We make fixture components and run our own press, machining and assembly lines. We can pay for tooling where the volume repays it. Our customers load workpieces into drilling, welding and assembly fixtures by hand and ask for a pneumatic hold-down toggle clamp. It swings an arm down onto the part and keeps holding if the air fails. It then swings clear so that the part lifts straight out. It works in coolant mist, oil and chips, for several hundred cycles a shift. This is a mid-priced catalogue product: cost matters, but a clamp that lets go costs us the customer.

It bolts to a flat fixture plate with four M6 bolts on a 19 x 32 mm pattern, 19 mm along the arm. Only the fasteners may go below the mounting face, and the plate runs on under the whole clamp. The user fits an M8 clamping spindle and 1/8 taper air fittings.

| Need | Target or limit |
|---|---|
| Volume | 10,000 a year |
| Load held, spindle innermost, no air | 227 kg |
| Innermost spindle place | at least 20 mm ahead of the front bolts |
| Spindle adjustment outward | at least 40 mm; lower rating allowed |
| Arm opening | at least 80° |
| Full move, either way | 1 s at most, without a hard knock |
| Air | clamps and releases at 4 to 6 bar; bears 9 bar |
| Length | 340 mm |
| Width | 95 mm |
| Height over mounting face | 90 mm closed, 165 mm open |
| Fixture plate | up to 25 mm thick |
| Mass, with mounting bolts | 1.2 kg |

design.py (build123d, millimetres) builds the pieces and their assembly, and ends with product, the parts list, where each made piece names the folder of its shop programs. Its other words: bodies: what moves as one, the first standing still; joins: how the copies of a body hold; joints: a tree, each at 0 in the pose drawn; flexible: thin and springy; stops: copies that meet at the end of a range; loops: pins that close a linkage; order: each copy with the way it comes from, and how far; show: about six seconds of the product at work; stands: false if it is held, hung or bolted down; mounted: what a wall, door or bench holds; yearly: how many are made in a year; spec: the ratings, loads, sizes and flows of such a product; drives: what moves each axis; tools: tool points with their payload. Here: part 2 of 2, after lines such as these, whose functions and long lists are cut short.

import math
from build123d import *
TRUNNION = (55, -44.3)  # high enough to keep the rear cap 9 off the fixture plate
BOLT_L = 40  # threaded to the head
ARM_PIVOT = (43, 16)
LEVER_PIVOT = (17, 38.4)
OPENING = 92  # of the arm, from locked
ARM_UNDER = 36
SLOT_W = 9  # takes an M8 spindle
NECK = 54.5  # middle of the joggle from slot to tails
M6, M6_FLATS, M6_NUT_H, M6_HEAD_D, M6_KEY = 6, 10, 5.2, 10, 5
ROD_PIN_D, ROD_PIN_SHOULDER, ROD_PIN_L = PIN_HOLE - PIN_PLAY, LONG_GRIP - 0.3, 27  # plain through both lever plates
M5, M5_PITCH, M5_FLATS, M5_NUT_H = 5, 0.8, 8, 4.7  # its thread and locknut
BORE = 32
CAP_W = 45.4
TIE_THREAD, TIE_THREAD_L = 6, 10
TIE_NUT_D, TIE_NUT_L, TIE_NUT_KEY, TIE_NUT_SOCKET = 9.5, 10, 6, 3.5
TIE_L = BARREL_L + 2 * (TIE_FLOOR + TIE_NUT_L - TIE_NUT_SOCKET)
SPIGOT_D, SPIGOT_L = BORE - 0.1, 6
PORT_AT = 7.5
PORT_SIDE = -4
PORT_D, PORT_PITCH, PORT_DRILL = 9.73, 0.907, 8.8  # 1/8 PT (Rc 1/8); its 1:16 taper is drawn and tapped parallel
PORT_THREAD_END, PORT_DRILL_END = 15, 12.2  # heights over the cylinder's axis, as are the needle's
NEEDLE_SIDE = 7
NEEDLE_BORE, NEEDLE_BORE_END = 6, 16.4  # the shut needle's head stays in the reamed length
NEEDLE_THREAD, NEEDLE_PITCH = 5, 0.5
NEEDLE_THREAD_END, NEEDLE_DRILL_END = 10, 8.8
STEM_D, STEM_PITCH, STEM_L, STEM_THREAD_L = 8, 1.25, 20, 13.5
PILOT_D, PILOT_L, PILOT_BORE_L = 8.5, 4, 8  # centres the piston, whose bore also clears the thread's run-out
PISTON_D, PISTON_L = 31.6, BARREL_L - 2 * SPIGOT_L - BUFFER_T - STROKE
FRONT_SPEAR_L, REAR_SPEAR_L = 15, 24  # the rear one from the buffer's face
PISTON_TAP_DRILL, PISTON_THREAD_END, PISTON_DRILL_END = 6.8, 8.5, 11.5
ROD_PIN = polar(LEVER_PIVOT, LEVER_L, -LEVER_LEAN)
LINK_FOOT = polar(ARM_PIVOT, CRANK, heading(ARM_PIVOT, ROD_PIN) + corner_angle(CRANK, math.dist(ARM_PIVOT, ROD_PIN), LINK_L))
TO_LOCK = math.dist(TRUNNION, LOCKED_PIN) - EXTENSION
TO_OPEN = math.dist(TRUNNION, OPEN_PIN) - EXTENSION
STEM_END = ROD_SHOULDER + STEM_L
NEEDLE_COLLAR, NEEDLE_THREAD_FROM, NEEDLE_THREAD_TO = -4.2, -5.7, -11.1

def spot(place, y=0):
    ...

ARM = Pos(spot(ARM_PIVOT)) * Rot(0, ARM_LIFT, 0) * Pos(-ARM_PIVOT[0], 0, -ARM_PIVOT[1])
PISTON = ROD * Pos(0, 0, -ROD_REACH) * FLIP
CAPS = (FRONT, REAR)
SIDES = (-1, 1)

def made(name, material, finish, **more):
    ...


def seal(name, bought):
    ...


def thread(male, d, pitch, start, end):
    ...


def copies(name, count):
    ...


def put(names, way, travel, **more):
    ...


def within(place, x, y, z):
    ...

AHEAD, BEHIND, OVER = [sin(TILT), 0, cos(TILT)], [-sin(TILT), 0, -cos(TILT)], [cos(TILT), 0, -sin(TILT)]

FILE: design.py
NEAR, FAR, UP, DOWN, FORWARD = [0, -1, 0], [0, 1, 0], [1, 0, 0], [-1, 0, 0], [0, 0, 1]
CAP_THREADS = [thread(False, PORT_D, PORT_PITCH, (CAP_W / 2, PORT_SIDE, PORT_AT), (PORT_THREAD_END, PORT_SIDE, PORT_AT)),
               thread(False, NEEDLE_THREAD, NEEDLE_PITCH, (NEEDLE_BORE_END, NEEDLE_SIDE, PORT_AT), (NEEDLE_THREAD_END, NEEDLE_SIDE, PORT_AT))]
PISTON_AREA = math.pi * BORE**2 / 4
WORKING_BAR, MOST_BAR = 6, 9
THRUST, MOST_THRUST = (round(PISTON_AREA * bar / 10) for bar in (WORKING_BAR, MOST_BAR))
HOLDING_KG = 227
SPINDLE = within(ARM, ARM_UNDER, 0, NECK + SLOT_W)  # the innermost place in the straight slot, where the holding capacity is rated

# Supply: air at 4 to 6 bar (9 at most) from an outside 5/2 valve. The rear port clamps, the front port releases.
# There are no cables, boards or sensors. With the air dumped, the toggle holds a locked arm; an unlocked one swings freely.
# The linkage is open and pinches: the fixture guards it.
# The 227 kg are the rating aimed at with the spindle innermost. Base and arm lack the margin for it until they are forged.
# The arm's neck bears 80 kg at the middle of the slot and 50 kg at its tip.
# The rated load puts 6 kN on link and lever. Base, arm and link are therefore carbonitrided, and lever plates and rivets tempered.
# Only the rivets' tails are softened, for setting.
# Pivots and trunnions are packed with MoS2 grease. The spindle is set to clamp with half of what its place bears, at most:
# releasing then takes 220 N of the 276 N that the rod's side gives at 4 bar.
# Tightening, with threadlocker: trunnion screws 8 N m, piston 6 N m, sleeve nuts 5 N m, and mounting nuts 8 N m once on the fixture. Rod pin locknut 5 N m.
product = {
    "name": "Pneumatic hold-down toggle clamp, 227 kg",
    "yearly": 10000,
    "pieces": {
        **made("Bracket", "mild steel S235", "black paint"),
        **made("Trunnion collar", "cold-heading steel C10C", "black paint"),
        **made("Base", "structural steel S355", "zinc steel"),
        **made("Arm", "structural steel S355", "zinc steel"),
        **made("Link", "structural steel S355", "zinc steel"),
        **made("Lever plate", "steel C45", "zinc steel"),
        **made("Short bush", "case-hardening steel 16MnCr5", "blackened steel"),
        **made("Long bush", "case-hardening steel 16MnCr5", "blackened steel"),
        **made("Trunnion bush", "case-hardening steel 16MnCr5", "blackened steel"),
        **made("Short rivet", "steel C45", "blackened steel", set=True),
        **made("Long rivet", "steel C45", "blackened steel", set=True),
        **made("Front cap", "aluminium A380", "black paint", threads=CAP_THREADS),
        **made("Rear cap", "aluminium A380", "black paint", threads=CAP_THREADS),
        **made("Barrel", "aluminium 6063-T6", "anodised aluminium"),
        **made("Tie rod", "cold-heading steel C10C", "zinc steel",
               threads=[thread(True, TIE_THREAD, 1, (0, 0, side * TIE_L / 2), (0, 0, side * (TIE_L / 2 - TIE_THREAD_L))) for side in SIDES]),
        **made("Sleeve nut", "cold-heading steel C10C", "zinc steel", threads=[thread(False, TIE_THREAD, 1, (0, 0, 0), (0, 0, TIE_NUT_L - TIE_NUT_SOCKET))]),
        **made("Cushion needle", "brass C360", "brass", threads=[thread(True, NEEDLE_THREAD, NEEDLE_PITCH, (0, 0, NEEDLE_THREAD_FROM), (0, 0, NEEDLE_THREAD_TO))]),
        **made("Rod pin screw", "bolt steel 23MnB4", "blackened steel", threads=[thread(True, M5, M5_PITCH, (0, 0, -ROD_PIN_L), (0, 0, -ROD_PIN_SHOULDER - M5_PITCH))]),
        **made("Piston rod", "steel C45", "chrome", threads=[thread(True, STEM_D, STEM_PITCH, (0, 0, -STEM_END), (0, 0, STEM_THREAD_L - STEM_END))]),
        **made("Piston", "aluminium 6061-T6", "aluminium", threads=[thread(False, STEM_D, STEM_PITCH, (0, 0, PILOT_BORE_L - FRONT_SPEAR_L), (0, 0, PISTON_THREAD_END))]),
        "Mounting bolt": {"bought": "socket head flange screw M6 x 40, flange 13.5, class 8.8, fully threaded", "material": "bolt steel 23MnB4", "finish": "zinc steel", "grams": 11,
                          "threads": [thread(True, M6, 1, (0, 0, 0), (0, 0, -BOLT_L))]},
        "Mounting nut": {"bought": "ISO4032 M6", "finish": "zinc steel"},
        "Rod pin washer": {"bought": "ISO7089 M5", "finish": "zinc steel"},
        "Rod pin locknut": {"bought": "ISO7040 M5", "finish": "zinc steel"},
        "Trunnion screw": {"bought": "ISO4762 M8x20", "finish": "blackened steel"},
        "Spring washer": {"bought": "spring lock washer M8, DIN 7980, square section, 8.5 x 12.7 x 2", "material": "spring steel", "finish": "blackened steel", "grams": 1},
        "Rod bush": {"bought": "wrapped composite bush 12 x 14 x 12", "material": "mild steel strip with sintered bronze and PTFE lining", "finish": "tin-plated steel", "grams": 3.7},
        "Wear ring": {"bought": "split piston guide ring 32 x 28.8 x 7", "material": "acetal (POM)", "finish": "white plastic", "grams": 1.4, "flexible": True},
        "Magnet": {"bought": "slit piston magnet ring 28.4 x 24 x 3, rubber-bonded ferrite", "material": "rubber NBR, filled with ferrite", "finish": "black rubber", "grams": 2},
        **seal("Piston buffer", "grooved piston buffer washer 15 x 30 x 2, NBR, 90 Shore A"),
        **seal("Rod seal", "pneumatic rod lip seal with wiper 12 x 18 x 7, NBR, 10 bar"),
        **seal("Piston cup", "pneumatic piston U-cup seal 32 x 24 x 3.5, NBR, 10 bar"),
        **seal("Cushion seal", "floating cushion lip seal 16 x 20.6 x 3.2, NBR, 10 bar"),
        **seal("Barrel O-ring", "ORING 29x1.5"),
        **seal("Needle O-ring", "ORING 3.5x1.5"),
    },
    "bodies": {
        "frame": ["Bracket-1", "Base-1", "Short bush-1", "Short rivet-1", *copies("Trunnion collar", 2), *copies("Mounting bolt", 4), *copies("Mounting nut", 4)],
        # Each needle is a setting screw that its O-ring's friction holds; it stands with the cylinder
        "cylinder": ["Front cap-1", "Rear cap-1", "Barrel-1", "Rod bush-1", "Rod seal-1", *copies("Tie rod", 4), *copies("Sleeve nut", 8),
                     *(copy for name in ("Trunnion bush", "Spring washer", "Trunnion screw", "Barrel O-ring", "Cushion seal", "Cushion needle", "Needle O-ring") for copy in copies(name, 2))],
        "piston": ["Piston rod-1", "Piston-1", "Piston buffer-1", "Wear ring-1", "Magnet-1", *copies("Piston cup", 2)],
        "lever": [*copies("Lever plate", 2), *copies("Long bush", 2), "Long rivet-1", "Rod pin screw-1", "Rod pin washer-1", "Rod pin locknut-1"],
        "link": ["Link-1", "Short bush-2", "Short rivet-2"],
        "arm": ["Arm-1"],
    },
    "joins": [
        *([collar, "Bracket-1", "weld"] for collar in copies("Trunnion collar", 2)),  # two tack welds each, whose beads are not drawn
        ["Short rivet-1", "Base-1", "stake"],
        ["Short rivet-2", "Link-1", "stake"],
        ["Long rivet-1", "Lever plate-2", "stake"],
        ["Rod bush-1", "Front cap-1", "press"],
    ],
    "joints": [
        {"name": "trunnion", "type": "hinge", "on": "frame", "moves": "cylinder", "at": spot(TRUNNION), "axis": FAR},
        {"name": "piston", "type": "slide", "on": "cylinder", "moves": "piston", "at": within(PISTON, 0, 0, 0), "axis": AHEAD, "range": [TO_OPEN, TO_LOCK]},
        {"name": "lever", "type": "hinge", "on": "frame", "moves": "lever", "at": spot(LEVER_PIVOT), "axis": FAR},
        {"name": "link", "type": "hinge", "on": "lever", "moves": "link", "at": spot(ROD_PIN), "axis": FAR},
        {"name": "arm", "type": "hinge", "on": "frame", "moves": "arm", "at": spot(ARM_PIVOT), "axis": FAR},
    ],
    "loops": [
        {"between": ["piston", "lever"], "at": spot(ROD_PIN), "axis": FAR},
        {"between": ["link", "arm"], "at": spot(LINK_FOOT), "axis": FAR},
    ],
    "stops": [
        {"joint": "piston", "at": TO_LOCK, "between": ["Link-1", "Arm-1"]},
        {"joint": "piston", "at": TO_OPEN, "between": ["Piston buffer-1", "Rear cap-1"]},
    ],
    # These are the clamping stroke's forces; the rod's side gives 14% less
    "drives": [{"joint": "piston", "by": ["Barrel-1", "Piston-1"], "rated": THRUST, "peak": MOST_THRUST, "speed": 300}],
    # The locked toggle holds this load, not the air; in the swing the piston moves only the arm and its spindle
    "tools": [{"on": "Arm-1", "at": SPINDLE, "payload_kg": HOLDING_KG}],
    "order": [
        {"group": "piston", "steps": [{"put": ["Piston-1"]}, put("Magnet-1", BEHIND, 45), put("Wear ring-1", BEHIND, 45), put("Piston cup-1", AHEAD, 25), put("Piston cup-2", BEHIND, 35),
                                      put("Piston buffer-1", BEHIND, 30)]},
        {"group": "front needle", "steps": [{"put": ["Cushion needle-1"]}, put("Needle O-ring-1", OVER, 8)]},
        {"group": "rear needle", "steps": [{"put": ["Cushion needle-2"]}, put("Needle O-ring-2", OVER, 8)]},
        {"group": "front cap", "steps": [{"put": ["Front cap-1"]}, put("Rod bush-1", BEHIND, 45), put("Rod seal-1", AHEAD, 12), put("Cushion seal-1", BEHIND, 10),
                                         put("Barrel O-ring-1", BEHIND, 10), put("@front needle", OVER, 20)]},
        {"group": "rear cap", "steps": [{"put": ["Rear cap-1"]}, put("Cushion seal-2", AHEAD, 10), put("Barrel O-ring-2", AHEAD, 10), put("@rear needle", OVER, 20)]},
        # The rod enters the front cap stem first, the way that the seal's lip points, so its tongue never passes the seal
        {"group": "cylinder", "steps": [{"put": ["@front cap"]}, put("Piston rod-1", AHEAD, 80), put("@piston", BEHIND, 25), put("Barrel-1", BEHIND, 90), put("@rear cap", BEHIND, 15),
                                        put(copies("Tie rod", 4), BEHIND, 145), put(copies("Sleeve nut", 8)[:4], AHEAD, 30), put(copies("Sleeve nut", 8)[4:], BEHIND, 30)]},
        {"group": "arm", "steps": [{"put": ["Arm-1"]}, put(copies("Short bush", 2), NEAR, 15), put("Link-1", UP, 35), put("Short rivet-2", NEAR, 25)]},
        {"group": "bracket", "steps": [{"put": ["Bracket-1"]}, put("Trunnion collar-1", NEAR, 10), put("Trunnion collar-2", FAR, 10)]},
        {"put": ["Base-1"]},
        put("@arm", UP, 30),
        put("Short rivet-1", NEAR, 25),
        put(copies("Mounting bolt", 4), UP, 80),
        put("@cylinder", BEHIND, 40),
        put(copies("Long bush", 2), NEAR, 20),
        put(copies("Lever plate", 2), FORWARD, 110),
        put("Long rivet-1", NEAR, 35),
        put("Rod pin screw-1", NEAR, 35),
        put("Rod pin washer-1", FAR, 15),
        put("Rod pin locknut-1", FAR, 15),
        put("@bracket", DOWN, 100),
        put(copies("Mounting nut", 4), DOWN, 40),
        put("Trunnion bush-1", NEAR, 15),
        put("Trunnion bush-2", FAR, 15),
        put("Spring washer-1", NEAR, 10),
        put("Trunnion screw-1", NEAR, 30),
        put("Spring washer-2", FAR, 10),
        put("Trunnion screw-2", FAR, 30),
    ],
    "show": [
        {"move": {"piston": TO_LOCK}, "seconds": 0.8},
        {"move": {"piston": TO_OPEN}, "seconds": 1.8},
        {"move": {"piston": TO_LOCK}, "seconds": 1.8},
        {"move": {"piston": TO_OPEN}, "seconds": 1},
        {"move": {"piston": 0}, "seconds": 0.8},
    ],
    "stands": False,
    "mounted": ["Bracket-1"],
    "spec": {
        "grams": 870 + 50,
        "work": [{"drive": "piston", "by": "fluid", "out": "arm", "travel": OPENING, "rated": THRUST}],
        "mates": [["Front cap-1", "G1/8"], ["Rear cap-1", "G1/8"]],  # for 1/8 PT fittings
        "loads": [{"on": "Arm-1", "newtons": round(HOLDING_KG * 9.81), "way": UP, "at": SPINDLE}, {"joint": "piston", "newtons": MOST_THRUST}, {"in": "Barrel-1", "bar": MOST_BAR}],
        "flows": [{"of": "air", "bar": MOST_BAR, "in": within(cap, CAP_W / 2 - 2, PORT_SIDE, PORT_AT), "out": within(cap, -PISTON_D / 2 + 3, 0, -SPIGOT_L - 2), "bore": 2} for cap in CAPS],
    },
}
